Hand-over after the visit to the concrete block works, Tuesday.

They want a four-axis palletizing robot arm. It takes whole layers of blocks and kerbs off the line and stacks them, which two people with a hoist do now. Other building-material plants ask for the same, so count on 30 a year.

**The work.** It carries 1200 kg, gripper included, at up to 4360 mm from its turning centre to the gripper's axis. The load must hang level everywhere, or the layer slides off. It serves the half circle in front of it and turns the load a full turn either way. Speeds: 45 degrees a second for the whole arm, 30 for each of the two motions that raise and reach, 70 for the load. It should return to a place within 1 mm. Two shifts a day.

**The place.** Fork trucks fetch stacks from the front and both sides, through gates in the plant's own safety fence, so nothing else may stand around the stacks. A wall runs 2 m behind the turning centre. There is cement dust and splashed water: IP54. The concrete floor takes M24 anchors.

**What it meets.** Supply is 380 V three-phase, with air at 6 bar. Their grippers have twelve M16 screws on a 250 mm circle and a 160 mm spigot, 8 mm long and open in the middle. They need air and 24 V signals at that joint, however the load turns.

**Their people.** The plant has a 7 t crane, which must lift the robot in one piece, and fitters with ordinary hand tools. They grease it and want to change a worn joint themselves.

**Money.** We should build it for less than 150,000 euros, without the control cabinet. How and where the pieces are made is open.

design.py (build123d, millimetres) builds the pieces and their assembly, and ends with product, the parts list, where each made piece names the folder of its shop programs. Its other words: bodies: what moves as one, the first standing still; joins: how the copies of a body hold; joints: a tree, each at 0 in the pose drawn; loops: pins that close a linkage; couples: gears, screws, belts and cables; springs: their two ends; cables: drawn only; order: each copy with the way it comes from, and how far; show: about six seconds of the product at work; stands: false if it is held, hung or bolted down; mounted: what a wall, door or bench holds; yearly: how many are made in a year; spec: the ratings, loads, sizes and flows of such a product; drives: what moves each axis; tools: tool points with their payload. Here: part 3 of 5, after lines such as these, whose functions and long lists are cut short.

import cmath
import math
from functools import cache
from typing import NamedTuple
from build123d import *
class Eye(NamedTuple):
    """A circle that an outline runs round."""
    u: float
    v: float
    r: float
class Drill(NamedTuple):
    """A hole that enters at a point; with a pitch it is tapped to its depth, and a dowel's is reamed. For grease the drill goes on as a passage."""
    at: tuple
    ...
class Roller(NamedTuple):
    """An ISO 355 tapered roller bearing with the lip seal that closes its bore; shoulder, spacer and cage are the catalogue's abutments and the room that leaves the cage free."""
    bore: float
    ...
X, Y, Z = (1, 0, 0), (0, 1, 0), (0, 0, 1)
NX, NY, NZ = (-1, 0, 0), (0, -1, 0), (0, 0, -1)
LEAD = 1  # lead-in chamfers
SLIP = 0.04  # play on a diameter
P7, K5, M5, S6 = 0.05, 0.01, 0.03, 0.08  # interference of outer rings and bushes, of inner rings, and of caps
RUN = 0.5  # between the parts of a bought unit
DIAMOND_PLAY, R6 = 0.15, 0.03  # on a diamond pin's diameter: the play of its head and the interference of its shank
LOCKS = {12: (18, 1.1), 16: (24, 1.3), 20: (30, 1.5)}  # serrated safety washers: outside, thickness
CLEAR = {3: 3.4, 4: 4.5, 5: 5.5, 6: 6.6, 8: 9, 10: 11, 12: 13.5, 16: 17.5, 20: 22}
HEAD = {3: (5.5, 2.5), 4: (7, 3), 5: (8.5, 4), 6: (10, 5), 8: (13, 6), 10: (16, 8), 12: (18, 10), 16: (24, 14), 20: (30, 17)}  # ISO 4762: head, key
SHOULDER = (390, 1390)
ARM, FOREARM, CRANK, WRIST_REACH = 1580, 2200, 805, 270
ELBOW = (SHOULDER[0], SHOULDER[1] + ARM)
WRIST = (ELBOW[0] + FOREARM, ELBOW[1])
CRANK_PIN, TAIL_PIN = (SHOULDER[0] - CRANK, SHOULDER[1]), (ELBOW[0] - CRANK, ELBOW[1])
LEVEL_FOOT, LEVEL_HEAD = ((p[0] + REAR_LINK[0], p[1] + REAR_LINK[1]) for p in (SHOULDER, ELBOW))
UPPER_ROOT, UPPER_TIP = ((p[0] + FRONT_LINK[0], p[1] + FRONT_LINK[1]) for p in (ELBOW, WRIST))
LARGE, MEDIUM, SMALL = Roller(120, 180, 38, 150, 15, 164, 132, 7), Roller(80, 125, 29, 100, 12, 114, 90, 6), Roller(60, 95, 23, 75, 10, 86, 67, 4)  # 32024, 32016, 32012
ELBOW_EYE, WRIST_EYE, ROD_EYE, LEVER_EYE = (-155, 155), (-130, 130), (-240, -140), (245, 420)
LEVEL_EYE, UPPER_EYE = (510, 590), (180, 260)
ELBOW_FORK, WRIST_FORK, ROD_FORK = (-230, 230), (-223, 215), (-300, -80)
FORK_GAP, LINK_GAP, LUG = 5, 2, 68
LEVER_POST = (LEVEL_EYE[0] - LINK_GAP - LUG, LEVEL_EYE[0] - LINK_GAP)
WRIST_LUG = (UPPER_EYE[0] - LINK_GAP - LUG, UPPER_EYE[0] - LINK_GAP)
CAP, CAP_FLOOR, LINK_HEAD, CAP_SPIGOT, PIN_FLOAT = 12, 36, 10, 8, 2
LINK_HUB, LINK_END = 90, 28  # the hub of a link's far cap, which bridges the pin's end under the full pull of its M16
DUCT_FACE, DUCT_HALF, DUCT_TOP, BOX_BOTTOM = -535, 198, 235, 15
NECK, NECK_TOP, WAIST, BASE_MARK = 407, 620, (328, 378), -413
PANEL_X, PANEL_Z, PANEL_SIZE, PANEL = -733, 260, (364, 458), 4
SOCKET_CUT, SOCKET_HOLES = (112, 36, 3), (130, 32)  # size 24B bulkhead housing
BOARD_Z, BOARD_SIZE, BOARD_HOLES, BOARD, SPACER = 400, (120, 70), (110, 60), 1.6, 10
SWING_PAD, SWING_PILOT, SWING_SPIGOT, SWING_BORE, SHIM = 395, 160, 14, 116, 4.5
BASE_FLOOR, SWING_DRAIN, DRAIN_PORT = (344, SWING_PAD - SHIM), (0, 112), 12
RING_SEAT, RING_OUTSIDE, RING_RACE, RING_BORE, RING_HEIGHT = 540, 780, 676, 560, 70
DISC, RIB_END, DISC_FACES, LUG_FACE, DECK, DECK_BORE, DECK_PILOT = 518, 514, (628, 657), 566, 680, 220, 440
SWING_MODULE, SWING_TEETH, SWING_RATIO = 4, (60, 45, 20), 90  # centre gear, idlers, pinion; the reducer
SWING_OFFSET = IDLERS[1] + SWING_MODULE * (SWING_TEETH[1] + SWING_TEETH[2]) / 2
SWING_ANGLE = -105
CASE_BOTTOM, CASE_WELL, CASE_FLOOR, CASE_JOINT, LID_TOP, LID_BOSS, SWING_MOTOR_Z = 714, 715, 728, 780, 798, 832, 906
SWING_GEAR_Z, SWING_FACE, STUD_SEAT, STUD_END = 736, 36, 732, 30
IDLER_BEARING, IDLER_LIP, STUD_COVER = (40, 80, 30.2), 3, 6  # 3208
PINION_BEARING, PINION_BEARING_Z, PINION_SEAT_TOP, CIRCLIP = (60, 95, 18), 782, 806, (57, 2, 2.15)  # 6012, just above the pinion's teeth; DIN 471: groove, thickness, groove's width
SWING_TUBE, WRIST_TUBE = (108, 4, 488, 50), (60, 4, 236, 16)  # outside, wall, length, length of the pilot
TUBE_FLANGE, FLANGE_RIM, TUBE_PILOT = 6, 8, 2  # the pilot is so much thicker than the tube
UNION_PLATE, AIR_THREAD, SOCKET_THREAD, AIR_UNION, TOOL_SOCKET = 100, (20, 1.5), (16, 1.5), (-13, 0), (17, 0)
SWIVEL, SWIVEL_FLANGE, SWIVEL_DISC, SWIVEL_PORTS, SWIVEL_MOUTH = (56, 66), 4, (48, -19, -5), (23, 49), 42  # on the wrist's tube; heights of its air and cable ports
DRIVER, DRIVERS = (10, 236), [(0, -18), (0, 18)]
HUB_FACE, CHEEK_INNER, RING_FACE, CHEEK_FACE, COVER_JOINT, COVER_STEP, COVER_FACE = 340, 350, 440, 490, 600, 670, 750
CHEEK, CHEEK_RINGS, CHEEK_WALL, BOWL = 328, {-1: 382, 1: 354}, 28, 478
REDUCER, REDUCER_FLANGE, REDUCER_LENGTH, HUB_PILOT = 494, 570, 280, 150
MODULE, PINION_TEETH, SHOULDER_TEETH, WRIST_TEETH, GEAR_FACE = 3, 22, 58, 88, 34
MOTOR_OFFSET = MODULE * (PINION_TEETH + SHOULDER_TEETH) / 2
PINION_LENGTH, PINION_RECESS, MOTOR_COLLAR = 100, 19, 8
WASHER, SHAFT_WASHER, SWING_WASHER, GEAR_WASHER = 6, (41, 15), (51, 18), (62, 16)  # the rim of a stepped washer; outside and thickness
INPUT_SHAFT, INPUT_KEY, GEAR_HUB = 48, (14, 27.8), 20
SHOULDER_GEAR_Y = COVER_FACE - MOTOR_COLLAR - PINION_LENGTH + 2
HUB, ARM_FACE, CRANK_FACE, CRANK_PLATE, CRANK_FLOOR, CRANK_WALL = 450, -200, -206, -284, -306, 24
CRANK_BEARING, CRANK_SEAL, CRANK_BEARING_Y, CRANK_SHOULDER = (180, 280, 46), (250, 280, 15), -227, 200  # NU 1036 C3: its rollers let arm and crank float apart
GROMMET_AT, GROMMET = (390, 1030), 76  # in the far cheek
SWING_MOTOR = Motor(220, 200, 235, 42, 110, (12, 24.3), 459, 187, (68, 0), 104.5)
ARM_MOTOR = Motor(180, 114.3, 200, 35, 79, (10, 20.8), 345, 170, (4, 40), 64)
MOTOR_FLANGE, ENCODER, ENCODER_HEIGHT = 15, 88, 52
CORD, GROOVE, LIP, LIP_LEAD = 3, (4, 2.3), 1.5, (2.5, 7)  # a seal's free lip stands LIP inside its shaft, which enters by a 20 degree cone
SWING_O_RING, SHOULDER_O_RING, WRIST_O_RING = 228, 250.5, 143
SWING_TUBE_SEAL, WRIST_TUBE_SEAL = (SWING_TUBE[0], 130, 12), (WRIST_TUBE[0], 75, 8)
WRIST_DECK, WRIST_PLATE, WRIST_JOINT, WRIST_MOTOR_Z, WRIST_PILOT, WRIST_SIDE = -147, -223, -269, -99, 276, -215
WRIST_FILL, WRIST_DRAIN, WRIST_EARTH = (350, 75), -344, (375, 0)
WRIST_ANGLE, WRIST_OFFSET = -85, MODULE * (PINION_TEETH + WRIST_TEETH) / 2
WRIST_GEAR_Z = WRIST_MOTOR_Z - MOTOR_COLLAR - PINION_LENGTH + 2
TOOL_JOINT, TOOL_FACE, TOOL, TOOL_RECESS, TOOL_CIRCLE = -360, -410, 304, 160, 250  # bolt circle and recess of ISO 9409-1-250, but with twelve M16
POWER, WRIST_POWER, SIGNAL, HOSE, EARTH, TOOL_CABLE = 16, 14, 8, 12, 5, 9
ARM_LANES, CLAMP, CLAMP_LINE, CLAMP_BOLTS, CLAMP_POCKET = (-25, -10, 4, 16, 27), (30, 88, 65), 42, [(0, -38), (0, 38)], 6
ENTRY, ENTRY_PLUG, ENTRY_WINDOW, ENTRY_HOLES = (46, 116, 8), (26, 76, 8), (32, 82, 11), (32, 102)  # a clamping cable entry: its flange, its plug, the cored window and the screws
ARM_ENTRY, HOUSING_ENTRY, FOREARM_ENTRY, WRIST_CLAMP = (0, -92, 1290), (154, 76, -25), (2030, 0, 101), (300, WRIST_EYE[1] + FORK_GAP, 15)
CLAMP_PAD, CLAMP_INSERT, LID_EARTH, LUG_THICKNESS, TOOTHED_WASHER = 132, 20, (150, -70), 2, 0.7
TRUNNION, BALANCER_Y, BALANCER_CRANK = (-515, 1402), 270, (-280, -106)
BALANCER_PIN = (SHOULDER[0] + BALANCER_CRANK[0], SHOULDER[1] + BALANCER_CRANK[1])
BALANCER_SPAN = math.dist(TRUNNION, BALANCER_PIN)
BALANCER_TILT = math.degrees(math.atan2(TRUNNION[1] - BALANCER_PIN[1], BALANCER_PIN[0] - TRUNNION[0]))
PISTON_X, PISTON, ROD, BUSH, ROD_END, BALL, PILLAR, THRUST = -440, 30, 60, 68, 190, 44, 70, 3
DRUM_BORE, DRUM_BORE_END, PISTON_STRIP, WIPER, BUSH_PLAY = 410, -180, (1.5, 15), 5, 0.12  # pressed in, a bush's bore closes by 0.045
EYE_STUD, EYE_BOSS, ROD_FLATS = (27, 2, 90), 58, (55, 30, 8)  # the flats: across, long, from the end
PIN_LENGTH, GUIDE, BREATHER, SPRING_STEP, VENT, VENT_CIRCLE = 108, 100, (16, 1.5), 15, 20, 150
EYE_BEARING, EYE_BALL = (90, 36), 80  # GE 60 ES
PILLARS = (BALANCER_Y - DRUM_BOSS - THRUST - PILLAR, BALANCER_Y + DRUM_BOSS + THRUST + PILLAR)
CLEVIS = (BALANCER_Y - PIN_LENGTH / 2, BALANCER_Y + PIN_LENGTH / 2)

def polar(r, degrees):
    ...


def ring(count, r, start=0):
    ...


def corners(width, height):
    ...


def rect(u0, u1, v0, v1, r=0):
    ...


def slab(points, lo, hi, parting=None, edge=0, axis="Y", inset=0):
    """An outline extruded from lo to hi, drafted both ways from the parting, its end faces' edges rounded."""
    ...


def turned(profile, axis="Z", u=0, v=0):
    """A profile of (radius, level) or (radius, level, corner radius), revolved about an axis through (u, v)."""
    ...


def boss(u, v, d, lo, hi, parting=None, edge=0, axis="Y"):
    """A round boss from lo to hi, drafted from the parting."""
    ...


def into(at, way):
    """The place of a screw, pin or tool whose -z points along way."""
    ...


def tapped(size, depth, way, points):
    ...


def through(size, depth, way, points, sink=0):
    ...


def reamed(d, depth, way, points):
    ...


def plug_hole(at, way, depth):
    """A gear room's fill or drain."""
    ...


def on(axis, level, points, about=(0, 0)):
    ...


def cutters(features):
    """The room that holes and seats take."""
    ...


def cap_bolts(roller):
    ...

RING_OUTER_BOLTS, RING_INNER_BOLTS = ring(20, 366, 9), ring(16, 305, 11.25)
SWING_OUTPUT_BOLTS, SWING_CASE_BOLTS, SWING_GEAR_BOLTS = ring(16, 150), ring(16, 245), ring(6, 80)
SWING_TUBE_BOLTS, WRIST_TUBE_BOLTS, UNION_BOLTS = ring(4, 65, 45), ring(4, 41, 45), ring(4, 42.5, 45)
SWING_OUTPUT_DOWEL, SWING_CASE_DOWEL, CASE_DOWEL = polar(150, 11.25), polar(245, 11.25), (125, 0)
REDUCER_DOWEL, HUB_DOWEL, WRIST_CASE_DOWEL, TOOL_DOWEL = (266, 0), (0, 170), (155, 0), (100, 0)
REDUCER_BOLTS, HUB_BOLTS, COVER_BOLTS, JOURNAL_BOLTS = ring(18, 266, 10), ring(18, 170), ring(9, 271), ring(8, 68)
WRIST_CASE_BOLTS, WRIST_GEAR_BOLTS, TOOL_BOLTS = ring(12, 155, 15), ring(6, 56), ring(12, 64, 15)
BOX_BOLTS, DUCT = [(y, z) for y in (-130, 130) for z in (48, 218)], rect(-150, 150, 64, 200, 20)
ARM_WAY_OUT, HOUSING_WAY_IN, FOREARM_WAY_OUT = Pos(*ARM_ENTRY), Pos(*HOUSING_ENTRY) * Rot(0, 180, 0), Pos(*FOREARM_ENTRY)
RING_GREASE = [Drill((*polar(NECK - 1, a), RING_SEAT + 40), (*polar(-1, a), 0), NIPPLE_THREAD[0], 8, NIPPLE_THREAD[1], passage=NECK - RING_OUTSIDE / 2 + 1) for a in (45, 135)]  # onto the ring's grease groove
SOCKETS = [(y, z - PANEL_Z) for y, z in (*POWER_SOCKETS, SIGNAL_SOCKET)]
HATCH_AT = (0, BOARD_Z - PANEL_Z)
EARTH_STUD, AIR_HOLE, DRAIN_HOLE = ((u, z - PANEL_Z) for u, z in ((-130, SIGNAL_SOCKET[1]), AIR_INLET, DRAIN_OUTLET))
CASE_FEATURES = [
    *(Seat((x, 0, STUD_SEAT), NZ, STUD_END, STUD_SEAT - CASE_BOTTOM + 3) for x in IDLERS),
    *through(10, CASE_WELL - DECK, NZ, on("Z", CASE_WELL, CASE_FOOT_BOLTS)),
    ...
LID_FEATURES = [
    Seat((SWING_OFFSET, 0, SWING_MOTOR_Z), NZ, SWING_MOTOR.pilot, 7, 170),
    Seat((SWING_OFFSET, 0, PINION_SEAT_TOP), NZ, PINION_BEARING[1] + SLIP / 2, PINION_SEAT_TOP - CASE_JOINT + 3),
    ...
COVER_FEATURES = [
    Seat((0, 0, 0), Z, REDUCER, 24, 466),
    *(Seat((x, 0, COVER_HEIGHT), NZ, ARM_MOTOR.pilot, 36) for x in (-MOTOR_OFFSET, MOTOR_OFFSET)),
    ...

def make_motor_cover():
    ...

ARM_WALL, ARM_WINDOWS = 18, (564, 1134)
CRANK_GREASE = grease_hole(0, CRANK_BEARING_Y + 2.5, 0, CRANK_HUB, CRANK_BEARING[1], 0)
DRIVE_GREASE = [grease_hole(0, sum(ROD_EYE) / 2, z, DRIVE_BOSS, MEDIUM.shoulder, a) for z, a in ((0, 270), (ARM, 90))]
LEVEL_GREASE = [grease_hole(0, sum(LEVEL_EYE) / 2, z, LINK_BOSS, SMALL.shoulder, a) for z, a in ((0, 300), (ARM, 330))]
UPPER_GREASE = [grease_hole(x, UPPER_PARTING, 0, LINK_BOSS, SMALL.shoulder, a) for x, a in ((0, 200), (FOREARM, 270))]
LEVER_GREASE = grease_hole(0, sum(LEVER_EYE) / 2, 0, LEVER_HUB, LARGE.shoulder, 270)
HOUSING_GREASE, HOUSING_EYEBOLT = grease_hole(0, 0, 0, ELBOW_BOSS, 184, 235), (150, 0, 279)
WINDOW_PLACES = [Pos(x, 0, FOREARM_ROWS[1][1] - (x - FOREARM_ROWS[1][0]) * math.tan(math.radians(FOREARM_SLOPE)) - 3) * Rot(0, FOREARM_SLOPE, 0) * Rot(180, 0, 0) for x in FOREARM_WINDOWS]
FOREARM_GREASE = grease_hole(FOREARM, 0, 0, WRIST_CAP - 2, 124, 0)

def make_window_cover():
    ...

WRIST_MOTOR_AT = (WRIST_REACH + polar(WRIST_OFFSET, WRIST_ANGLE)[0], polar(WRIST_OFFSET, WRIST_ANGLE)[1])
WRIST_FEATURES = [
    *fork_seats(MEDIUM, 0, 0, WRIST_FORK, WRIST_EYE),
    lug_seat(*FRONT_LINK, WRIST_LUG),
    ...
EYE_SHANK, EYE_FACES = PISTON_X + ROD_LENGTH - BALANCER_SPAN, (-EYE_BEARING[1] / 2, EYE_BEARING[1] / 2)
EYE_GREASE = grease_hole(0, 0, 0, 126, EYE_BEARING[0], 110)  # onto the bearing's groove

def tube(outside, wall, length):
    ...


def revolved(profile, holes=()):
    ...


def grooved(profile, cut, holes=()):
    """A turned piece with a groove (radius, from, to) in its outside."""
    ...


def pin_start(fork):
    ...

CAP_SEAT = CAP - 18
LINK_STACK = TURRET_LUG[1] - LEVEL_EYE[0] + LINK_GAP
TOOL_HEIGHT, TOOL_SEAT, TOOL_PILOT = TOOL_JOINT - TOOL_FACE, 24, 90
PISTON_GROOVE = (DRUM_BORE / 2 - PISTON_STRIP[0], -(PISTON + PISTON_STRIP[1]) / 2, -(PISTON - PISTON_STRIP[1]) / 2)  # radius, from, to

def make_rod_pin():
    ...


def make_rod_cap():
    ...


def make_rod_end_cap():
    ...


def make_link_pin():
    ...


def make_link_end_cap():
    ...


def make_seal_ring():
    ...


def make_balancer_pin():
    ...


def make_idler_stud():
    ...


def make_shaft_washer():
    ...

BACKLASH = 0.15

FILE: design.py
class Gear(NamedTuple):
    module: float
    teeth: int
    face: tuple
    profile: list
    key: tuple = ()
    holes: tuple = ()
    groove: tuple = ()


def tip_radius(module, teeth):
    return module * (teeth + 2) / 2


def pinion(module, teeth, motor, length, face, hub, recess, groove=()):
    """The hub is its profile from the teeth up."""
    tip, bore = tip_radius(module, teeth), motor.shaft / 2
    profile = [(recess / 2, -length), (tip, -length), (tip, face - length), (hub[0][0], face - length, LEAD), *hub, (bore, 0, 0.5), (bore, PINION_RECESS - length), (recess / 2, PINION_RECESS - length)]
    return Gear(module, teeth, (-length, face - length), profile, motor.key, groove=groove)


def wheel(module, teeth, face, inside, holes=()):
    return Gear(module, teeth, (0, face), [(inside[-1][0], 0, 0.5), (tip_radius(module, teeth), 0), (tip_radius(module, teeth), face), *inside[:-1]], holes=holes)


SWING_WEB, WRIST_WEB, SWING_GEAR_BORE, WRIST_GEAR_BORE = 14, 12, 130, 90
IDLER_BORE, IDLER_SEAT = IDLER_BEARING[1] - 0.02, IDLER_LIP + IDLER_BEARING[2]  # N7; the idler hangs on its bearing by a lip
SWING_PINION_LENGTH = SWING_MOTOR_Z - MOTOR_COLLAR - SWING_GEAR_Z + 2
PINION = pinion(MODULE, PINION_TEETH, ARM_MOTOR, PINION_LENGTH, GEAR_FACE + 4, [(27, 0, LEAD)], ARM_MOTOR.shaft + 8)
PINION_SHOULDER, PINION_JOURNAL = PINION_BEARING_Z - SWING_MOTOR_Z + MOTOR_COLLAR, (PINION_BEARING[0] + K5) / 2
PINION_GROOVE = (CIRCLIP[0] / 2, PINION_SHOULDER + PINION_BEARING[2], PINION_SHOULDER + PINION_BEARING[2] + CIRCLIP[2])
SWING_HUB = [(33, PINION_SHOULDER), (PINION_JOURNAL, PINION_SHOULDER), (PINION_JOURNAL, PINION_GROOVE[2] + 5), (29.5, PINION_GROOVE[2] + 7), (29.5, 0, LEAD)]
SWING_PINION = pinion(SWING_MODULE, SWING_TEETH[2], SWING_MOTOR, SWING_PINION_LENGTH, SWING_FACE + 4, SWING_HUB, SWING_MOTOR.shaft + 10, PINION_GROOVE)
SHOULDER_GEAR = Gear(MODULE, SHOULDER_TEETH, (0, GEAR_FACE), [(INPUT_SHAFT / 2, -GEAR_HUB, 0.5), (40, -GEAR_HUB, LEAD), (40, 0, 2), *((tip_radius(MODULE, SHOULDER_TEETH), z) for z in (0, GEAR_FACE)),
                                                              (INPUT_SHAFT / 2, GEAR_FACE, 0.5)], INPUT_KEY)
IDLER = wheel(SWING_MODULE, SWING_TEETH[1], SWING_FACE, [(36, SWING_FACE, 0.5), (36, IDLER_SEAT), (IDLER_BORE / 2, IDLER_SEAT), (IDLER_BORE / 2, 0)])
SWING_GEAR = wheel(SWING_MODULE, SWING_TEETH[0], SWING_FACE, [(100, SWING_FACE, LEAD), (100, SWING_WEB, 2), (SWING_GEAR_BORE / 2, SWING_WEB), (SWING_GEAR_BORE / 2, 0)],
                   holes=through(10, SWING_WEB, NZ, on("Z", SWING_WEB, SWING_GEAR_BOLTS)))
WRIST_GEAR = wheel(MODULE, WRIST_TEETH, GEAR_FACE, [(115, GEAR_FACE, LEAD), (115, WRIST_WEB, 2), (WRIST_GEAR_BORE / 2, WRIST_WEB), (WRIST_GEAR_BORE / 2, 0)],
                   holes=through(8, WRIST_WEB, NZ, on("Z", WRIST_WEB, WRIST_GEAR_BOLTS)))


def tooth_gap(module, teeth):
    """The gap between two 20 degree involute teeth, on the x axis."""
    pitch = module * teeth / 2
    base, root, over = pitch * math.cos(math.radians(20)), pitch - 1.25 * module, pitch + 1.1 * module

    def involute(r):
        angle = math.acos(min(base / r, 1))
        return math.tan(angle) - angle

    start = max(base, root)
    radii = [start + (over - start) * (k / 4) ** 1.5 for k in range(5)]
    flank = [polar(r, math.degrees((math.pi * module / 2 + BACKLASH) / (2 * pitch) - involute(pitch) + involute(r))) for r in radii]
    land = math.pi * module / 4 - 1.25 * module * math.tan(math.radians(20)) + BACKLASH / 2  # half of the hob's tip
    foot = polar(root, math.degrees(land / pitch)) if start > root else flank[0]
    blend = polar(math.hypot(root, land + 0.15 * pitch), math.degrees(math.atan2(land + 0.15 * pitch, root) - 0.152))
    with BuildSketch() as gap:
        with BuildLine():
            for side in (1, -1):
                Spline(*((x, side * y) for x, y in flank))
                if start > root:
                    ThreePointArc(*((x, side * y) for x, y in (foot, blend, flank[0])))
            ThreePointArc(foot, (root, 0), (foot[0], -foot[1]))
            ThreePointArc(flank[-1], (over + 1, 0), (flank[-1][0], -flank[-1][1]))
        make_face()
    return gap.sketch


def toothed(gear):
    """A gear with a tooth on its x axis."""
    gap = tooth_gap(gear.module, gear.teeth)
    with BuildPart() as piece:
        add(grooved(gear.profile, gear.groove, gear.holes))
        with BuildSketch(Plane.XY.offset(gear.face[0])):
            with PolarLocations(0, gear.teeth, 180 / gear.teeth):
                add(gap)
        extrude(amount=gear.face[1] - gear.face[0], mode=Mode.SUBTRACT)
        if gear.key:
            Box(gear.key[1], gear.key[0], 400, align=(Align.MIN, Align.CENTER, Align.CENTER), mode=Mode.SUBTRACT)
    return piece.part


def make_pinion():
    return toothed(PINION)


def make_swing_pinion():
    return toothed(SWING_PINION)


def make_shoulder_gear():
    return toothed(SHOULDER_GEAR)


def make_idler():
    return toothed(IDLER)


def make_swing_gear():
    return toothed(SWING_GEAR)


def make_wrist_gear():
    return toothed(WRIST_GEAR)


# ---------------------------------------------------------------- bought parts


@cache
def make_screw(size, length, countersunk=False):
    """ISO 4762, or ISO 10642."""
    head, key = HEAD[size]
    top = [(size / 2, -0.62 * size), (1.12 * size, 0), (0, 0)] if countersunk else [(size / 2, 0), (head / 2, 0), (head / 2, size, size / 10), (0, size)]
    with BuildPart() as screw:
        add(revolved([(0, -length), (size / 2, -length, min(0.6, size / 10)), *top]))
        with BuildSketch(Plane.XY.offset(top[-1][1])):
            RegularPolygon((key - countersunk) / 2, 6, major_radius=False)
        extrude(amount=-size * (0.4 if countersunk else 0.55), mode=Mode.SUBTRACT)
    return screw.part


def make_dowel(d, length):
    return revolved([(0, 0), (d / 2, 0, d / 10), (d / 2, length, d / 10), (0, length)])


def make_diamond_pin(d, shank, head):
    """Its round shank is pressed in. The head bears on two lands along y, so it clocks a joint without fighting the pilot or dowel that lies along x."""
    r, tight = (d - DIAMOND_PLAY) / 2, (d + R6) / 2
    with BuildPart() as pin:
        add(revolved([(0, -shank), (tight, -shank, d / 10), (tight, 0), (r, 0), (r, head, d / 10), (0, head)]))
        add([slab([(a * 0.42 * d, 0), (a * d, 0), (0, b * d * 1.5), (0, b * 0.64 * d)], 0, head, axis="Z") for a, b in corners(2, 2)], mode=Mode.SUBTRACT)
    return pin.part


def make_plug():
    """DIN 906 M12x1.5."""
    with BuildPart() as plug:
        add(revolved([(0, -10), (6, -10, 1), (6, 0, 0.6), (0, 0)]))
        with BuildSketch():
            RegularPolygon(3, 6, major_radius=False)
        extrude(amount=-5, mode=Mode.SUBTRACT)
    return plug.part


def make_nipple():
    """DIN 3405 A M6."""
    with BuildPart() as nipple:
        with BuildSketch():
            RegularPolygon(3.5, 6, major_radius=False)
        extrude(amount=3)
        add(revolved([(0, -6), (3, -6, 0.6), (3, 0), (0, 0)]))
        add(revolved([(0, 1.5), (2.5, 3), (0, 3)]), mode=Mode.SUBTRACT)
    return nipple.part


def make_eye_stud():
    d, _, length = EYE_STUD
    return revolved([(0, -length), (d / 2, -length, 1.5), (d / 2, 0, 1.5), (0, 0)])


def make_lock_washer(size):
    outside, thickness = LOCKS[size]
    return tube(outside, (outside - size - 1) / 2, thickness)


def make_circlip():
    with BuildPart() as clip:
        with BuildSketch():
            with Locations((-1, 0)):
                Circle(CIRCLIP[0] / 2 + 4.8)
            with Locations(*(polar(CIRCLIP[0] / 2 + 3.7, a) for a in (-11, 11))):
                Circle(3.7)
                Circle(1.25, mode=Mode.SUBTRACT)
            Circle(CIRCLIP[0] / 2, mode=Mode.SUBTRACT)
            Rectangle(CIRCLIP[0], 6, align=(Align.MIN, Align.CENTER), mode=Mode.SUBTRACT)
        extrude(amount=CIRCLIP[1])
    return clip.part


def make_stud_cover():
    return revolved([(0, -2), (STUD_END / 2 - 2.5, -2), (STUD_END / 2 - 2.5, -STUD_COVER), (STUD_END / 2, -STUD_COVER, 0.6), (STUD_END / 2, 0), (0, 0)])


def make_breather():
    with BuildPart() as breather:
        with BuildSketch():
            RegularPolygon(9.5, 6, major_radius=False)
        extrude(amount=8)
        add(revolved([(0, 0), (4, 0), (4, -12), (BREATHER[0] / 2, -12, 1), (BREATHER[0] / 2, 1), (0, 1)]))
    return breather.part


def raceway(roller):
    big = roller.outside / 2 - 0.035 * roller.outside
    return (big, 0.22 * roller.width), (big - 0.2 * roller.width, roller.width - 1)


def make_cone(roller):
    (r0, z0), (r1, z1) = raceway(roller)
    return revolved([(roller.bore / 2, 0, 1.5), (roller.lip / 2 + 2, 0), (r0, z0), (r1, z1), (roller.spacer / 2 + 1, z1), (roller.spacer / 2 + 1, roller.width), (roller.bore / 2, roller.width, 1.5)])


def make_cup(roller):
    (r0, z0), (r1, z1) = raceway(roller)
    return revolved([(r0 + SLIP, z0), (roller.outside / 2, z0, 0.5), (roller.outside / 2, roller.width, 1.5), (r1 + SLIP, roller.width), (r1 + SLIP, z1)])


def make_o_ring(radius):
    """It lies in a groove of the face z = 0 and stands proud of it by its squeeze."""
    with BuildPart() as o_ring:
        with Locations((0, 0, CORD / 2 - GROOVE[1])):
            Torus(radius, CORD / 2)
    return o_ring.part


def groove(radius, z, way=1):
    """An O-ring's groove in a face that looks up (1) or down (-1), from the outside in."""
    outer, inner, floor = radius + GROOVE[0] / 2, radius - GROOVE[0] / 2, z - way * GROOVE[1]
    return [(outer, z), (outer, floor), (inner, floor), (inner, z)]


def make_seal(shaft, outside, width):
    inner, outer = shaft / 2, outside / 2
    return revolved([(inner + 0.5, 0), (outer, 0), (outer, width, 1), (outer - 2.5, width), (outer - 2.5, 3), (inner + 3.5, 3), (inner + 3, width - 1), (inner + 0.5, width - 1),
                     (inner - LIP, width - 2.5), (inner + 0.5, 2)])


def make_ball_ring(bearing, outer):
    """A ball bearing's outer ring, or its inner ring with the balls."""
    bore, outside, width = bearing
    pitch, ball = (bore + outside) / 4, (outside - bore) / 8
    gap = SLIP * outer
    race = [(pitch + gap, 0), (pitch + gap, width / 2 - ball), (pitch + ball + gap, width / 2), (pitch + gap, width / 2 + ball), (pitch + gap, width)]
    return revolved([(outside / 2, 0, 1), (outside / 2, width, 1), *race[::-1]] if outer else [(bore / 2, 0, 1), (pitch - ball, 0), (pitch - ball, 1), (pitch, 1), *race[1:4], (pitch, width - 1), (pitch - ball, width - 1), (pitch - ball, width), (bore / 2, width, 1)])


def make_roller_ring(outer):
    """The crank bearing's plain inner ring, or its outer ring with the rollers."""
    bore, outside, width = CRANK_BEARING
    race, rib = 102.5, 123
    if not outer:
        return revolved([(r, z, 1) for r, z, _ in rect(bore / 2, race, 0, width)])
    return revolved([(rib, 0), (outside / 2, 0, 1), (outside / 2, width, 1), (rib, width), (rib, width - 9), (race + SLIP, width - 9), (race + SLIP, 9), (rib, 9)])


def sunk(size, seat, top, way, points):
    """Through holes whose screw heads lie between the levels seat and top."""
    return [boss(u, v, d, *sorted(span), axis="Z") for u, v in points for d, span in ((HEAD[size][0] + 2, (seat, top)), (CLEAR[size], (seat + 400 * way[2], top)))]


def bored(profile, rooms, holes=()):
    with BuildPart() as piece:
        add(revolved(profile, holes))
        add(rooms[::2], mode=Mode.SUBTRACT)
        add(rooms[1::2], mode=Mode.SUBTRACT)
    return piece.part


RING_BOLT_SEAT, SWING_BOLT_SEAT, WRIST_BOLT_SEAT = RING_SEAT + 52, SWING_PAD + 211, WRIST_JOINT - 67
REDUCER_BOLT_SEAT, HUB_BOLT_SEAT = COVER_JOINT - HUB_FACE - 18, REDUCER_LENGTH - 32
RING_THREADS = tapped(20, 36, NZ, on("Z", NECK_TOP, RING_INNER_BOLTS))
SWING_CASE_THREADS = [*tapped(16, 34, NZ, on("Z", NECK_TOP, SWING_CASE_BOLTS)), *reamed(16, 20, NZ, on("Z", NECK_TOP, [SWING_CASE_DOWEL]))]
SWING_OUTPUT_HOLES = [*reamed(16, 18, Z, on("Z", SWING_PAD, [SWING_OUTPUT_DOWEL])), Drill((*SWING_DRAIN, SWING_PAD), Z, DRAIN_PORT, 40)]
SWING_INPUT_THREADS = tapped(10, 20, NZ, on("Z", SWING_GEAR_Z, SWING_GEAR_BOLTS))
REDUCER_THREADS = [*tapped(8, 24, NZ, on("Z", COVER_JOINT - HUB_FACE, COVER_BOLTS)), *reamed(16, 22, Z, on("Z", CHEEK_FACE - HUB_FACE, [REDUCER_DOWEL]))]
INPUT_END = SHOULDER_GEAR_Y + GEAR_FACE - HUB_FACE
INPUT_THREADS = tapped(12, 26, NZ, [(0, 0, INPUT_END - 1)])
WRIST_CASE_HOLES = [*reamed(10, 14, NZ, on("Z", WRIST_JOINT, [WRIST_CASE_DOWEL])), plug_hole((0, 170, WRIST_DRAIN), NY, 38)]
WRIST_OUTPUT_THREADS = [*tapped(12, 28, Z, on("Z", TOOL_JOINT, TOOL_BOLTS)), *reamed(10, 12, Z, on("Z", TOOL_JOINT, [TOOL_DOWEL]))]
WRIST_INPUT_THREADS = tapped(8, 16, NZ, on("Z", WRIST_GEAR_Z, WRIST_GEAR_BOLTS))
SPACER_THREADS = tapped(3, 6, NZ, [(0, 0, SPACER)])


def vee(r, z, size):
    return [(r, z - size), (r + size, z), (r, z + size)]


def step(r, to, lo, hi, play=0):
    return [(r + play, lo - play), (to + play, lo - play), (to + play, hi + play), (r + play, hi + play)]


def make_slewing_outer():
    top, race = RING_SEAT + RING_HEIGHT, RING_RACE / 2 + SLIP
    return bored([(race, RING_SEAT), (RING_OUTSIDE / 2, RING_SEAT, 1.5), (RING_OUTSIDE / 2, top, 1.5), (race, top), *vee(race, RING_SEAT + 40, 12)[::-1]], sunk(16, RING_BOLT_SEAT, top + 1, NZ, RING_OUTER_BOLTS))


def make_slewing_inner():
    low, race = NECK_TOP - RING_HEIGHT, RING_RACE / 2
    return revolved([(RING_BORE / 2, low, 1.5), (race, low), *vee(race, RING_SEAT + 40, 12), (race, NECK_TOP), (RING_BORE / 2, NECK_TOP, 1.5)], RING_THREADS)


def make_swing_case():
    low, top, pilot = SWING_PAD + 10, NECK_TOP + 12, (DECK_PILOT - SLIP) / 2
    return revolved([(204 + RUN, low), (270, low, 2), (270, NECK_TOP, 1), *groove(SWING_O_RING, NECK_TOP), (pilot, NECK_TOP), (pilot, top, LEAD), (204 + RUN, top), *step(204, 232, 470, 560, RUN)[::-1]], SWING_CASE_THREADS)


def make_swing_output():
    top, pilot = NECK_TOP + 10, (SWING_PILOT - SLIP) / 2
    seal, seat = SWING_TUBE_SEAL[1] / 2, SWING_PAD - SWING_SPIGOT + SWING_TUBE_SEAL[2]
    return bored([(SWING_BORE / 2, seat), (seal, seat), (seal, SWING_PAD - SWING_SPIGOT, 0.5), (pilot, SWING_PAD - SWING_SPIGOT, LEAD), (pilot, SWING_PAD), (204, SWING_PAD, 1), *step(204, 232, 470, 560), (204, top), (75 + RUN, top),
                  *step(75, 90, 480, 550, RUN)[::-1], (75 + RUN, 420), (SWING_BORE / 2, 420)], sunk(16, SWING_BOLT_SEAT, top + 1, NZ, SWING_OUTPUT_BOLTS), SWING_OUTPUT_HOLES)


def make_swing_input():
    pilot, top = (SWING_GEAR_BORE - SLIP) / 2, SWING_GEAR_Z + SWING_WEB - 2
    return revolved([(SWING_BORE / 2, 420 + RUN), (75, 420 + RUN), *step(75, 90, 480, 550), (75, 700), (94, 700), (94, SWING_GEAR_Z), (pilot, SWING_GEAR_Z), (pilot, top, LEAD), (SWING_BORE / 2, top)], SWING_INPUT_THREADS)


def make_reducer_case():
    pilot, flange = (REDUCER - SLIP) / 2, (CHEEK_FACE - HUB_FACE, COVER_JOINT - HUB_FACE)
    with BuildPart() as case:
        add(bored([(200 + RUN, 14), (pilot - 3, 14, 2), (pilot - 3, 90), (pilot, 96), *step(pilot, REDUCER_FLANGE / 2, *flange)[:3], *groove(SHOULDER_O_RING, flange[1]),
                   (pilot, flange[1]), (pilot, REDUCER_LENGTH, LEAD), (200 + RUN, REDUCER_LENGTH),
                   *step(200, 224, 65, 215, RUN)[::-1]], sunk(16, REDUCER_BOLT_SEAT, flange[1] + 1, NZ, REDUCER_BOLTS)))
        add(cutters(REDUCER_THREADS), mode=Mode.SUBTRACT)
    return case.part

def make_reducer_output():
    pilot = (HUB_PILOT - SLIP) / 2
    return bored([(0, -8), (pilot, -8, LEAD), (pilot, 0), (200, 0, 1), *step(200, 224, 65, 215), (200, REDUCER_LENGTH), (28 + RUN, REDUCER_LENGTH), *step(28, 48, 130, 170, RUN)[::-1], (28 + RUN, 40), (0, 40)],
                 sunk(20, HUB_BOLT_SEAT, REDUCER_LENGTH + 1, NZ, HUB_BOLTS), reamed(16, 22, Z, on("Z", 0, [HUB_DOWEL])))


def keyed(profile, threads, key, lo, hi):
    """A shaft with its parallel key, DIN 6885."""
    with BuildPart() as shaft:
        add(revolved(profile, threads))
        add(slab([Eye(0, lo + key[0] / 2, key[0] / 2 - SLIP / 2), Eye(0, hi - key[0] / 2, key[0] / 2 - SLIP / 2)], key[1] - 8, key[1] - 0.3, axis="X"))
    return shaft.part


def make_reducer_input():
    seat, shaft = SHOULDER_GEAR_Y - GEAR_HUB - HUB_FACE, (INPUT_SHAFT - SLIP / 2) / 2
    return keyed([(0, 40 + RUN), (28, 40 + RUN), *step(28, 48, 130, 170), (28, seat), (shaft, seat), (shaft, INPUT_END - 1, LEAD), (0, INPUT_END - 1)], INPUT_THREADS, INPUT_KEY, seat + 1, INPUT_END - 3)


def make_wrist_case():
    low, top, pilot = TOOL_JOINT + 4, WRIST_JOINT + 14, (WRIST_PILOT - SLIP) / 2
    return bored([(127 + RUN, low), (170, low, 2), (170, WRIST_JOINT, 1), *groove(WRIST_O_RING, WRIST_JOINT), (pilot, WRIST_JOINT), (pilot, top, LEAD), (127 + RUN, top),
                  *step(127, 139, -330, -295, RUN)[::-1]],
                 sunk(12, WRIST_BOLT_SEAT, low - 1, Z, WRIST_CASE_BOLTS), WRIST_CASE_HOLES)


def make_wrist_output():
    top, seal, seat = WRIST_JOINT + 11, WRIST_TUBE_SEAL[1] / 2, TOOL_JOINT - 6 + WRIST_TUBE_SEAL[2]
    return revolved([(33, seat), (seal, seat), (seal, TOOL_JOINT - 6, 0.5), (TOOL_PILOT / 2, TOOL_JOINT - 6, LEAD), (TOOL_PILOT / 2, TOOL_JOINT), (127, TOOL_JOINT, 1), *step(127, 139, -330, -295), (127, top), (48 + RUN, top),
                     *step(48, 60, -312, -285, RUN)[::-1], (48 + RUN, -345), (33, -345)], WRIST_OUTPUT_THREADS)


def make_wrist_input():
    pilot, top = (WRIST_GEAR_BORE - SLIP) / 2, WRIST_GEAR_Z + WRIST_WEB - 2
    return revolved([(33, -345 + RUN), (48, -345 + RUN), *step(48, 60, -312, -285), (48, -234), (67, -234), (67, WRIST_GEAR_Z), (pilot, WRIST_GEAR_Z), (pilot, top, LEAD), (33, top)], WRIST_INPUT_THREADS)


def rotor_profile(motor, play=0):
    """Inside the motor: magnet stack, brake disc and encoder disc."""
    neck, end = motor.shaft / 2 + 5, motor.length
    return [*step(neck, motor.square * 0.27, 40, end - 85, play), *step(neck, motor.square * 0.34, end - 45, end - 35, play), (neck + play, end + play), (8 + play, end + play),
            *step(8, 30, end + 22, end + 25, play)[:3], (0, end + 25 + play)]


def motor_threads(motor):
    return tapped(12, 28, Z, [(0, 0, -motor.shaft_length)])


def plug_tips(motor):
    """Where the power and encoder cables leave their plugs."""
    return (0, -motor.square / 2 - 52, motor.socket), (0, -ENCODER / 2 - 52, motor.length + ENCODER_HEIGHT / 2)


def plugged(motor, which):
    """A socket with its keyed plug."""
    _, y, z = plug_tips(motor)[which]
    return [slab(rect(-20, 20, z - 19, z + 19, 3), y + 24, y + 54), boss(0, z, (30, 24)[which], y, y + 25, y + 25, 2)]


def rotor_room(motor):
    return revolved([(0, -6), (motor.shaft / 2 + 5 + RUN, -6), *rotor_profile(motor, RUN)])


def winding_room(motor):
    return boss(0, 0, motor.square * 0.9, 28, motor.length - 76, axis="Z")


def brake_room(motor):
    return boss(0, 0, motor.square * 0.84, motor.length - 68, motor.length - 12, axis="Z")


def make_motor_housing(motor):
    bevel, flute = motor.corner
    with BuildPart() as case:
        with BuildSketch():
            RectangleRounded(motor.square, motor.square, 12)
            with PolarLocations(motor.circle / 2, 4, 45):
                Circle(CLEAR[12] / 2, mode=Mode.SUBTRACT)
        extrude(amount=MOTOR_FLANGE)
        with BuildSketch(Plane.XY.offset(MOTOR_FLANGE)) as section:
            Rectangle(motor.square, motor.square)
            chamfer(section.vertices(), bevel)
            if flute:
                with PolarLocations(motor.circle / 2 + flute - 12, 4, 45):
                    Circle(flute, mode=Mode.SUBTRACT)
        extrude(amount=motor.length - MOTOR_FLANGE)
        add(boss(0, 0, motor.pilot - SLIP, -5, 0, axis="Z"))
        add(plugged(motor, 0))
        for room in (winding_room(motor), brake_room(motor), rotor_room(motor), turned(groove(motor.o_ring, 0, -1))):
            add(room, mode=Mode.SUBTRACT)
    return case.part


def round_the_rotor(motor, solids):
    with BuildPart() as piece:
        add(solids)
        add(rotor_room(motor), mode=Mode.SUBTRACT)
    return piece.part


def make_winding(motor):
    return round_the_rotor(motor, winding_room(motor))


def make_brake(motor):
    return round_the_rotor(motor, brake_room(motor))


def make_encoder(motor):
    end, half, corner = motor.length, ENCODER / 2, 4 if motor.corner[1] else 22
    return round_the_rotor(motor, [slab(rect(-half, half, -half, half, corner), end, end + ENCODER_HEIGHT - 6, axis="Z"), boss(0, 0, ENCODER - 4, end, end + ENCODER_HEIGHT, end, 3, "Z"), *plugged(motor, 1)])


def make_rotor(motor):
    shaft, end = (motor.shaft - SLIP / 2) / 2, -motor.shaft_length
    return keyed([(0, end), (shaft, end, LEAD), (shaft, -MOTOR_COLLAR), (motor.shaft / 2 + 5, -MOTOR_COLLAR), *rotor_profile(motor)], motor_threads(motor), motor.key, end + 4, -MOTOR_COLLAR - 6)


def make_guide_bush():
    return revolved([(r, z, 0.8) for r, z, _ in rect((ROD + BUSH_PLAY) / 2, BUSH / 2, 0, GUIDE)])


def make_rod_wiper():
    r = ROD / 2
    return revolved([(r + 1, 0), (BUSH / 2, 0, 0.5), (BUSH / 2, WIPER), (r + 2, WIPER), (r - 0.5, WIPER + 3), (r - 0.5, WIPER + 2), (r + 1, WIPER - 2)])


def make_piston_strip():
    r, low, high = PISTON_GROOVE
    return revolved([(r, z) for r, z, _ in rect(r, DRUM_BORE / 2 - 0.05, low + 0.1, high - 0.1)])


def make_trunnion_bush():
    depth, bore = PIN_LENGTH - PILLAR - THRUST, (ROD - SLIP + BUSH_PLAY) / 2
    return revolved([(bore, -depth), (BUSH / 2, -depth, 0.8), (BUSH / 2, 0), (42, 0), (42, THRUST - 0.1), (bore, THRUST - 0.1, 0.8)])


def make_eye_ring():
    with BuildPart() as outer:
        add(boss(0, 0, EYE_BEARING[0], *EYE_FACES, edge=1))
        Sphere(EYE_BALL / 2 + SLIP, rotation=(90, 0, 0), mode=Mode.SUBTRACT)
    return outer.part


def make_rod_ball():
    with BuildPart() as ball:
        Sphere(EYE_BALL / 2, rotation=(90, 0, 0))
        Box(100, BALL - 0.1, 100, mode=Mode.INTERSECT)
        Cylinder(ROD / 2, 100, rotation=(90, 0, 0), mode=Mode.SUBTRACT)
    return ball.part


def make_grommet():
    """The wall sits in its groove."""
    return revolved([(28, -CHEEK_WALL - 5, 1), (GROMMET / 2 - 1, -CHEEK_WALL - 5), (GROMMET / 2 + 3, -CHEEK_WALL - 1), (GROMMET / 2 + 3, -CHEEK_WALL), (GROMMET / 2, -CHEEK_WALL), (GROMMET / 2, 0), (45, 0), (45, 4, 2), (28, 4, 2)])


def make_socket():
    """Size 24B bulkhead housing with its insert."""
    with BuildPart() as socket:
        with BuildSketch():
            RectangleRounded(140, 43, 4)
            with Locations(*corners(*SOCKET_HOLES)):
                Circle(CLEAR[4] / 2, mode=Mode.SUBTRACT)
        extrude(amount=5)
        with BuildSketch(Plane.XY.offset(5)):
            RectangleRounded(120, 43, 6)
            RectangleRounded(112, 35, 3, mode=Mode.SUBTRACT)
        extrude(amount=24)
        with BuildSketch():
            RectangleRounded(SOCKET_CUT[0] - 2, SOCKET_CUT[1] - 2, 3)
        extrude(amount=-PANEL - 20)
    return socket.part


FITTING_THREAD, FITTING_TAIL = 8, 20


def make_air_fitting(nose):
    """It screws into a plate below z = 0 and takes a hose at each end."""
    with BuildPart() as fitting:
        add(revolved([(4, -FITTING_TAIL), (8.5, -FITTING_TAIL, 1), (8.5, -FITTING_THREAD - 1), (AIR_THREAD[0] / 2, -FITTING_THREAD), (AIR_THREAD[0] / 2, 0), (9, 0), (9, nose, 1), (4, nose)]))
        with BuildSketch():
            RegularPolygon(13.5, 6, major_radius=False)
            Circle(4, mode=Mode.SUBTRACT)
        extrude(amount=8)
    return fitting.part


def make_tool_socket():
    """An M12 bulkhead socket; it screws into a plate below z = 0."""
    with BuildPart() as socket:
        add(revolved([(0, -14), (6.5, -14, 1), (6.5, -FITTING_THREAD - 1), (SOCKET_THREAD[0] / 2, -FITTING_THREAD), (SOCKET_THREAD[0] / 2, 0), (7.5, 0), (7.5, 12, 0.5), (6, 12), (6, 5), (0, 5)]))
        with BuildSketch():
            RegularPolygon(9.5, 6, major_radius=False)
        extrude(amount=4)
    return socket.part


def swivel_shaft(play=0):
    return [(15 + play, SWIVEL_DISC[2]), *step(15, 21, 8, 14, play), (15 + play, SWIVEL[1] - 6 + play), (0, SWIVEL[1] - 6 + play)]


def make_swivel_stator():
    """A rotary union with a slip ring; it stands on the tube's flange at z = 0, and both lines enter from +y."""
    pilot, r, rim = WRIST_TUBE[0] / 2 - WRIST_TUBE[1] - 0.3, SWIVEL[0] / 2, math.hypot(*WRIST_TUBE_BOLTS[0]) + FLANGE_RIM
    with BuildPart() as stator:
        add(revolved([(0, -4), (pilot, -4, LEAD), (pilot, 0), (rim, 0), (rim, SWIVEL_FLANGE, 0.5), (r, SWIVEL_FLANGE), (r, SWIVEL[1], 2), (0, SWIVEL[1])], through(5, SWIVEL_FLANGE, NZ, on("Z", SWIVEL_FLANGE, WRIST_TUBE_BOLTS))))
        add([boss(0, z, 17, r - 5, SWIVEL_MOUTH, edge=1) for z in SWIVEL_PORTS])
        add(revolved([(0, SWIVEL_DISC[2]), *swivel_shaft(RUN)]), mode=Mode.SUBTRACT)
        add(boss(0, SWIVEL_PORTS[0], 8, 0, SWIVEL_MOUTH), mode=Mode.SUBTRACT)
    return stator.part


def make_swivel_rotor():
    """Its disc hangs in the tube, with the air outlet and a loose socket for each driver."""
    d, low, high = SWIVEL_DISC
    with BuildPart() as rotor:
        add(revolved([(0, low), (d / 2, low, LEAD), (d / 2, high), *swivel_shaft()], [Drill((*p, low), Z, DRIVER[0] + 0.5, high - low - 4, sink=DRIVER[0] + 2.5) for p in DRIVERS]))
        add(boss(*AIR_UNION, 17, low - 12, low + 1, edge=1, axis="Z"))
        add([boss(*AIR_UNION, 8, low - 12, high - 2, axis="Z"), boss(0, SWIVEL_PORTS[0], 8, 0, d)], mode=Mode.SUBTRACT)
        add(slab(rect(AIR_UNION[0], 0, -4, 4), low + 3, high - 2, axis="Z") + boss(0, 0, 8, low + 3, SWIVEL_PORTS[0] + 4, axis="Z"), mode=Mode.SUBTRACT)
    return rotor.part


def make_spacer():
    with BuildPart() as spacer:
        with BuildSketch():
            RegularPolygon(2.75, 6, major_radius=False)
        extrude(amount=SPACER)
        Cylinder(1.5, PANEL, align=(Align.CENTER, Align.CENTER, Align.MAX))
        add(cutters(SPACER_THREADS), mode=Mode.SUBTRACT)
    return spacer.part


def make_earth_lug():
    with BuildPart() as lug:
        add(slab([Eye(0, 0, 6), Eye(0, 20, 4)], 0, LUG_THICKNESS, axis="Z"))
        Cylinder(3.2, 10, mode=Mode.SUBTRACT)
    return lug.part


def make_toothed_washer():
    return tube(11, 2.3, TOOTHED_WASHER)


def make_nut():
    """ISO 7040 M6."""
    with BuildPart() as nut:
        with BuildSketch():
            RegularPolygon(5, 6, major_radius=False)
        extrude(amount=5.2)
        add(boss(0, 0, 9.4, 5.2, 7, 5.2, 0.7, "Z"))
        Cylinder(3, 20, mode=Mode.SUBTRACT)
    return nut.part


class Lead(NamedTuple):
    """A cable's diameter, and its places on the socket panel, in the base's duct and in the tube of axis 1."""
    d: float
    start: tuple
    lane: tuple
    slot: tuple


def motor_leads(k, slot, d=POWER):
    """The power and the encoder cable of the k-th motor; three share a power socket."""
    (u, v), (su, sv), slots = SOCKETS[k // 3], SOCKETS[2], ring(12, 38)
    u, shift = u + 36 - 36 * (k % 3), 42 - 17 * k
    return Lead(d, (u, v), (-u, 125), slots[slot]), Lead(SIGNAL, (su + shift, sv), (-1.6 * shift, 170), slots[slot + 1])


SWING_LEADS, WRIST_LEADS, SHOULDER_LEADS = motor_leads(0, 6), motor_leads(3, 0, WRIST_POWER), [motor_leads(k, slot) for k, slot in ((1, 8), (2, 10), (4, 2), (5, 4))]
AIR_LEAD, EARTH_LEAD = Lead(HOSE, AIR_HOLE, (-110, 185), (0, 0)), Lead(EARTH, (EARTH_STUD[0], EARTH_STUD[1] - 20), (110, 185), (-14, -14))
TOOL_LEAD, DRAIN_LEAD = Lead(TOOL_CABLE, (SOCKETS[2][0], SOCKETS[2][1] - 11), (0, 148), (14, 14)), Lead(HOSE, DRAIN_HOLE, (-DRAIN_HOLE[0], 88), SWING_DRAIN)
LEADS = [*SWING_LEADS, *WRIST_LEADS, *(lead for pair in SHOULDER_LEADS for lead in pair), AIR_LEAD, EARTH_LEAD, TOOL_LEAD]
ARM_LEADS, CHEEK_LEADS = [*WRIST_LEADS, AIR_LEAD, EARTH_LEAD, TOOL_LEAD], [*SHOULDER_LEADS[0], *SHOULDER_LEADS[1]]
TUBE_BORE = SWING_TUBE[0] - 2 * SWING_TUBE[1]


def make_base_cable_clamp():
    with BuildPart() as clamp:
        add(slab(DUCT, DUCT_FACE, DUCT_FACE + CLAMP_INSERT, axis="X"))
        add([boss(*lead.lane, lead.d, DUCT_FACE, DUCT_FACE + CLAMP_INSERT, axis="X") for lead in (*LEADS, DRAIN_LEAD)], mode=Mode.SUBTRACT)
    return clamp.part


def make_turret_cable_clamp():
    with BuildPart() as clamp:
        add(revolved([(0, -CLAMP_INSERT), (TUBE_BORE / 2, -CLAMP_INSERT, LEAD), (TUBE_BORE / 2, 0), (SWING_TUBE[0] / 2, 0), (SWING_TUBE[0] / 2, 4, 1), (0, 4)]))
        add([boss(*lead.slot, lead.d, -CLAMP_INSERT, 4, axis="Z") for lead in LEADS], mode=Mode.SUBTRACT)
    return clamp.part


def make_clamp_block(size, bolts, line, lanes, leads, pocket=0):
    """Its upper half's pockets take the screws' heads, or hold nuts for screws that come from outside."""
    with BuildPart() as clamp:
        with BuildSketch():
            RectangleRounded(*size[:2], 3)
            with Locations(*bolts):
                Circle(CLEAR[6] / 2, mode=Mode.SUBTRACT)
        extrude(amount=size[2])
        if pocket:
            with BuildSketch(Plane.XY.offset(size[2])):
                with Locations(*bolts):
                    RegularPolygon(5.1, 6, major_radius=False)
            extrude(amount=-pocket, mode=Mode.SUBTRACT)
        add([boss(y, line, lead.d, -size[0], size[0], axis="X") for y, lead in zip(lanes, leads)], mode=Mode.SUBTRACT)
    return clamp.part


def make_cable_entry():
    """A split frame whose inserts grip each line; its plug lines the cored window."""
    with BuildPart() as entry:
        with BuildSketch():
            RectangleRounded(*ENTRY[:2], 4)
            with Locations(*corners(*ENTRY_HOLES)):
                Circle(CLEAR[5] / 2, mode=Mode.SUBTRACT)
        extrude(amount=ENTRY[2])
        with BuildSketch():
            RectangleRounded(*ENTRY_PLUG)
        extrude(amount=-CHEEK_WALL)
        add([boss(0, y, lead.d, -CHEEK_WALL, ENTRY[2], axis="Z") for y, lead in zip(ARM_LANES, ARM_LEADS)], mode=Mode.SUBTRACT)
    return entry.part


def make_edge_guard():
    r = TUBE_BORE / 2
    return revolved([(r - 2.5, -3, 1), (r + 1.5, -3, 1), (r + 1.5, 0), (r, 0), (r, 12, LEAD), (r - 2.5, 12)])


# ---------------------------------------------------------------- places


def at(point, y=0):
    return Pos(point[0], y, point[1])


def facing(point, y, way):
    """On a pivot's line, with -z along way."""
    return at(point, y) * Rot(90 * way[1], 0, 0)


def heads(frame, level, points, flip=False):
    """The places of screws that bear on a level of a frame."""
    return [frame * Pos(u, v, level) * Rot(180 * flip, 0, 0) for u, v in points]


class Pivot(NamedTuple):
    """The eye holds cups and seals; the pin, with the cones, is fast in the other link."""
    name: str
    roller: Roller
    at: tuple
    faces: tuple
    eye: str
    eye_body: str
    pin_body: str
    spacer: str


PIVOTS = [
    Pivot("elbow", LARGE, ELBOW, ELBOW_EYE, "Elbow housing-1", "forearm", "lower arm", "Elbow spacer-1"),
    Pivot("lever", LARGE, ELBOW, LEVER_EYE, "Lever-1", "lever", "lower arm", "Lever spacer-1"),
    Pivot("wrist", MEDIUM, WRIST, WRIST_EYE, "Forearm-1", "forearm", "wrist", "Wrist spacer-1"),
    Pivot("drive rod foot", MEDIUM, CRANK_PIN, ROD_EYE, "Drive rod-1", "drive rod", "crank", "Rod spacer-1"),
    Pivot("drive rod head", MEDIUM, TAIL_PIN, ROD_EYE, "Drive rod-1", "drive rod", "forearm", "Rod spacer-2"),
    Pivot("level rod foot", SMALL, LEVEL_FOOT, LEVEL_EYE, "Level rod-1", "level rod", "turret", "Link spacer-1"),
    Pivot("upper rod root", SMALL, UPPER_ROOT, UPPER_EYE, "Upper rod-1", "upper rod", "lever", "Link spacer-2"),
    Pivot("upper rod tip", SMALL, UPPER_TIP, UPPER_EYE, "Upper rod-1", "upper rod", "wrist", "Link spacer-3"),
    Pivot("level rod head", SMALL, LEVEL_HEAD, LEVEL_EYE, "Level rod-1", "level rod", "lever", "Link spacer-4"),
]
SIZE_NAMES = {LARGE: "Large", MEDIUM: "Medium", SMALL: "Small"}
LINK_HEADS = [(LEVEL_FOOT, LEVEL_EYE[0] - LINK_GAP), (UPPER_ROOT, UPPER_EYE[0] - LINK_GAP), (UPPER_TIP, WRIST_LUG[0]), (LEVEL_HEAD, LEVER_POST[0])]
LINK_ENDS = [facing(p, y + LINK_STACK, NY) for p, y in LINK_HEADS]


def in_eyes(roller, depth):
    """Both ends of each eye of that size, z inward."""
    return [facing(p.at, y + way[1] * depth, (0, -way[1], 0)) for p in PIVOTS if p.roller == roller for y, way in zip(p.faces, (Y, NY))]


def lips_out(roller):
    """The seals' lips point outward, so that old grease leaves past them."""
    return [place * Rot(180, 0, 0) for place in in_eyes(roller, 1 + roller.seal)]


def between_cones(name):
    return [facing(p.at, p.faces[0] + p.roller.inset + p.roller.width, NY) for p in PIVOTS if p.spacer.startswith(name)]


def clocking(u, v, level, pilot=(0, 0)):
    """The place of a diamond pin, with x on the line from its joint's pilot or round dowel."""
    return Pos(u, v, level) * Rot(0, 0, math.degrees(math.atan2(v - pilot[1], u - pilot[0])))


def locked(place, size):
    """The place of a screw on its safety washer."""
    return place * Pos(0, 0, LOCKS[size][1])


ORIGIN, SWING = Pos(0, 0, 0), Rot(0, 0, SWING_ANGLE)
SWING_MOTOR_PLACE = SWING * Pos(SWING_OFFSET, 0, SWING_MOTOR_Z)
SWING_STATOR, SWING_SHAFT = SWING_MOTOR_PLACE * Rot(0, 0, 90), SWING_MOTOR_PLACE * Rot(0, 0, 180 / SWING_TEETH[2])
SIDES = [at(SHOULDER) * Rot(0, 0, turn) * Rot(90, 0, 0) for turn in (0, 180)]  # near: axis 3; far: axis 2; z points outward
ARM_MOTORS = [side * Pos(x, 0, COVER_FACE) for side in SIDES for x in (-MOTOR_OFFSET, MOTOR_OFFSET)]
TOOL_AXIS = at(WRIST) * Pos(WRIST_REACH, 0, 0)
WRIST_MOTOR_PLACE = at(WRIST) * Pos(*WRIST_MOTOR_AT, WRIST_MOTOR_Z)
WRIST_INPUT, UNION_PLACE = TOOL_AXIS * Rot(0, 0, WRIST_ANGLE), TOOL_AXIS * Pos(0, 0, TOOL_FACE + TOOL_SEAT - TUBE_FLANGE)
AIR_PLACE, TOOL_SOCKET_PLACE = (UNION_PLACE * Pos(*p) * Rot(180, 0, 0) for p in (AIR_UNION, TOOL_SOCKET))
SHAFTS = [place * Rot(0, 0, 180 / PINION_TEETH) for place in (*ARM_MOTORS, WRIST_MOTOR_PLACE * Rot(0, 0, WRIST_ANGLE))]
PINION_END, SWING_PINION_END = (PINION_RECESS - MOTOR_COLLAR - length for length in (PINION_LENGTH, SWING_PINION_LENGTH))
BALANCER = at(TRUNNION, BALANCER_Y) * Rot(0, BALANCER_TILT, 0)
BALANCER_AXIS = BALANCER * Rot(0, 90, 0)
EYE_PLACE = BALANCER * Pos(BALANCER_SPAN, 0, 0)
BALANCER_WAY = tuple(Plane(BALANCER_AXIS).z_dir)
BALANCER_PINS = [facing(TRUNNION, PILLARS[0], Y), facing(TRUNNION, PILLARS[1], NY), facing(BALANCER_PIN, CLEVIS[0], Y)]
PANEL_PLACE = Plane((PANEL_X, 0, PANEL_Z), x_dir=NY, z_dir=NX).location
EARTH_LUGS = [PANEL_PLACE * Pos(*EARTH_STUD, 0) * Rot(180, 0, 0), SWING * Pos(*LID_EARTH, LID_TOP), at(WRIST) * Pos(*WRIST_EARTH, WRIST_DECK)]
TUBE_TOP = LID_BOSS + TUBE_FLANGE
ARM_CLAMPS = [at(SHOULDER) * Plane((CLAMP_PAD, 0, ARM_WINDOWS[0]), x_dir=Z, z_dir=NX).location, *(at(ELBOW) * place * Rot(180, 0, 0) for place in WINDOW_PLACES),
              at(WRIST) * Plane(WRIST_CLAMP, x_dir=Z, z_dir=NY).location]
ENTRIES = [at(SHOULDER) * ARM_WAY_OUT, at(ELBOW) * HOUSING_WAY_IN, at(ELBOW) * FOREARM_WAY_OUT]
SWIVEL_PLACE, JOURNAL_PLACE = TOOL_AXIS * Pos(0, 0, WRIST_DECK + TUBE_FLANGE), facing(SHOULDER, ARM_FACE, Y)
HATCH_PLACE = PANEL_PLACE * Pos(*HATCH_AT, PANEL)
BOARD_PLACE = Plane((PANEL_X - PANEL + SPACER, 0, BOARD_Z), x_dir=Y, z_dir=X).location
FORKS = [(ELBOW, ELBOW_FORK, LARGE), (WRIST, WRIST_FORK, MEDIUM), (CRANK_PIN, ROD_FORK, MEDIUM), (TAIL_PIN, ROD_FORK, MEDIUM)]
PLAIN_CAPS, FORK_PINS = [facing(p, fork[0], Y) for p, fork, _ in FORKS], [facing(p, pin_start(fork), NY) for p, fork, _ in FORKS]
CAP_HEADS = [place for p, fork, roller in FORKS for place in heads(facing(p, fork[1], NY), CAP, cap_bolts(roller))]
DRAIN_PLACES = [Pos(*SWING_DRAIN, BASE_FLOOR[0]) * Rot(180, 0, 0), PANEL_PLACE * Pos(*DRAIN_HOLE, PANEL)]
NIPPLES = [(piece, frame * into(h.at, h.way)) for piece, frame, holes in (
    ("Base-1", ORIGIN, RING_GREASE), ("Crank-1", at(SHOULDER), [CRANK_GREASE]), ("Drive rod-1", at(CRANK_PIN), DRIVE_GREASE), ("Elbow housing-1", at(ELBOW), [HOUSING_GREASE]),
    ("Forearm-1", at(ELBOW), [FOREARM_GREASE]), ("Lever-1", at(ELBOW), [LEVER_GREASE]), ("Level rod-1", at(LEVEL_FOOT), LEVEL_GREASE), ("Upper rod-1", at(UPPER_ROOT), UPPER_GREASE),
    ("Rod eye-1", EYE_PLACE, [EYE_GREASE])) for h in holes]

AXIS_DOWELS = [clocking(*SWING_OUTPUT_DOWEL, BASE_FLOOR[1]), clocking(*SWING_CASE_DOWEL, NECK_TOP),
               *(side * place for side in SIDES for place in (clocking(*HUB_DOWEL, HUB_FACE) * Rot(180, 0, 0), clocking(*REDUCER_DOWEL, CHEEK_FACE)))]
SMALL_DOWELS = [SWING * clocking(*CASE_DOWEL, DECK), *(TOOL_AXIS * clocking(*p) * Rot(180, 0, 0) for p in ((*WRIST_CASE_DOWEL, WRIST_JOINT), (*TOOL_DOWEL, TOOL_JOINT)))]
PIVOT_HEADS = [facing(WRIST, WRIST_FORK[1] + CAP_SEAT, NY), *(facing(p, ROD_FORK[1] + CAP_SEAT, NY) for p in (CRANK_PIN, TAIL_PIN)), facing(ELBOW, LEVER_EYE[1] + LINK_GAP + CAP, NY),
               *(place * Pos(0, 0, LINK_END) for place in LINK_ENDS)]
SHAFT_HEADS = [*(place * Pos(0, 0, PINION_END - WASHER) * Rot(180, 0, 0) for place in SHAFTS), *(side * Pos(0, 0, SHOULDER_GEAR_Y + GEAR_FACE + GEAR_WASHER[1]) for side in SIDES),
               SWING_SHAFT * Pos(0, 0, SWING_PINION_END - WASHER) * Rot(180, 0, 0)]
PISTON_HEAD = BALANCER_AXIS * Pos(0, 0, PISTON_X - PISTON) * Rot(180, 0, 0)
PLUGS = [frame * into(h.at, h.way) * Pos(0, 0, -2) for frame, holes in (*((side * Pos(0, 0, COVER_JOINT), COVER_FEATURES[-2:]) for side in SIDES),
                                                                        (SWING, [CASE_FEATURES[-1], LID_FEATURES[-1]]), (at(WRIST), WRIST_FEATURES[-1:]), (TOOL_AXIS, WRIST_CASE_HOLES[-1:])) for h in holes]

if __name__ == "__main__":
    screw = make_screw
    arm_housing, arm_winding, arm_brake, arm_encoder, arm_rotor = (make(ARM_MOTOR) for make in (make_motor_housing, make_winding, make_brake, make_encoder, make_rotor))
    motor_pinion, shaft_washer = make_pinion(), make_shaft_washer()
    reducer = make_reducer_case(), make_reducer_output(), make_reducer_input()
    shoulder_gear, cover, idler, stud, plug, stud_cover = make_shoulder_gear(), make_motor_cover(), make_idler(), make_idler_stud(), make_plug(), make_stud_cover()
    idler_rings = make_ball_ring(IDLER_BEARING, False), make_ball_ring(IDLER_BEARING, True)
    cones, cups = ({roller: make(roller) for roller in SIZE_NAMES} for make in (make_cone, make_cup))
    seals = {roller: make_seal(roller.lip, roller.outside, roller.seal) for roller in SIZE_NAMES}
    shoulder_o_ring, motor_o_ring = make_o_ring(SHOULDER_O_RING), make_o_ring(ARM_MOTOR.o_ring)
    rod_pin, rod_cap, rod_end_cap, link_pin, link_end_cap, seal_ring = make_rod_pin(), make_rod_cap(), make_rod_end_cap(), make_link_pin(), make_link_end_cap(), make_seal_ring()
    balancer_pin, trunnion_bush, window_cover, socket, spacer = make_balancer_pin(), make_trunnion_bush(), make_window_cover(), make_socket(), make_spacer()
    earth_lug, toothed_washer, nut = make_earth_lug(), make_toothed_washer(), make_nut()
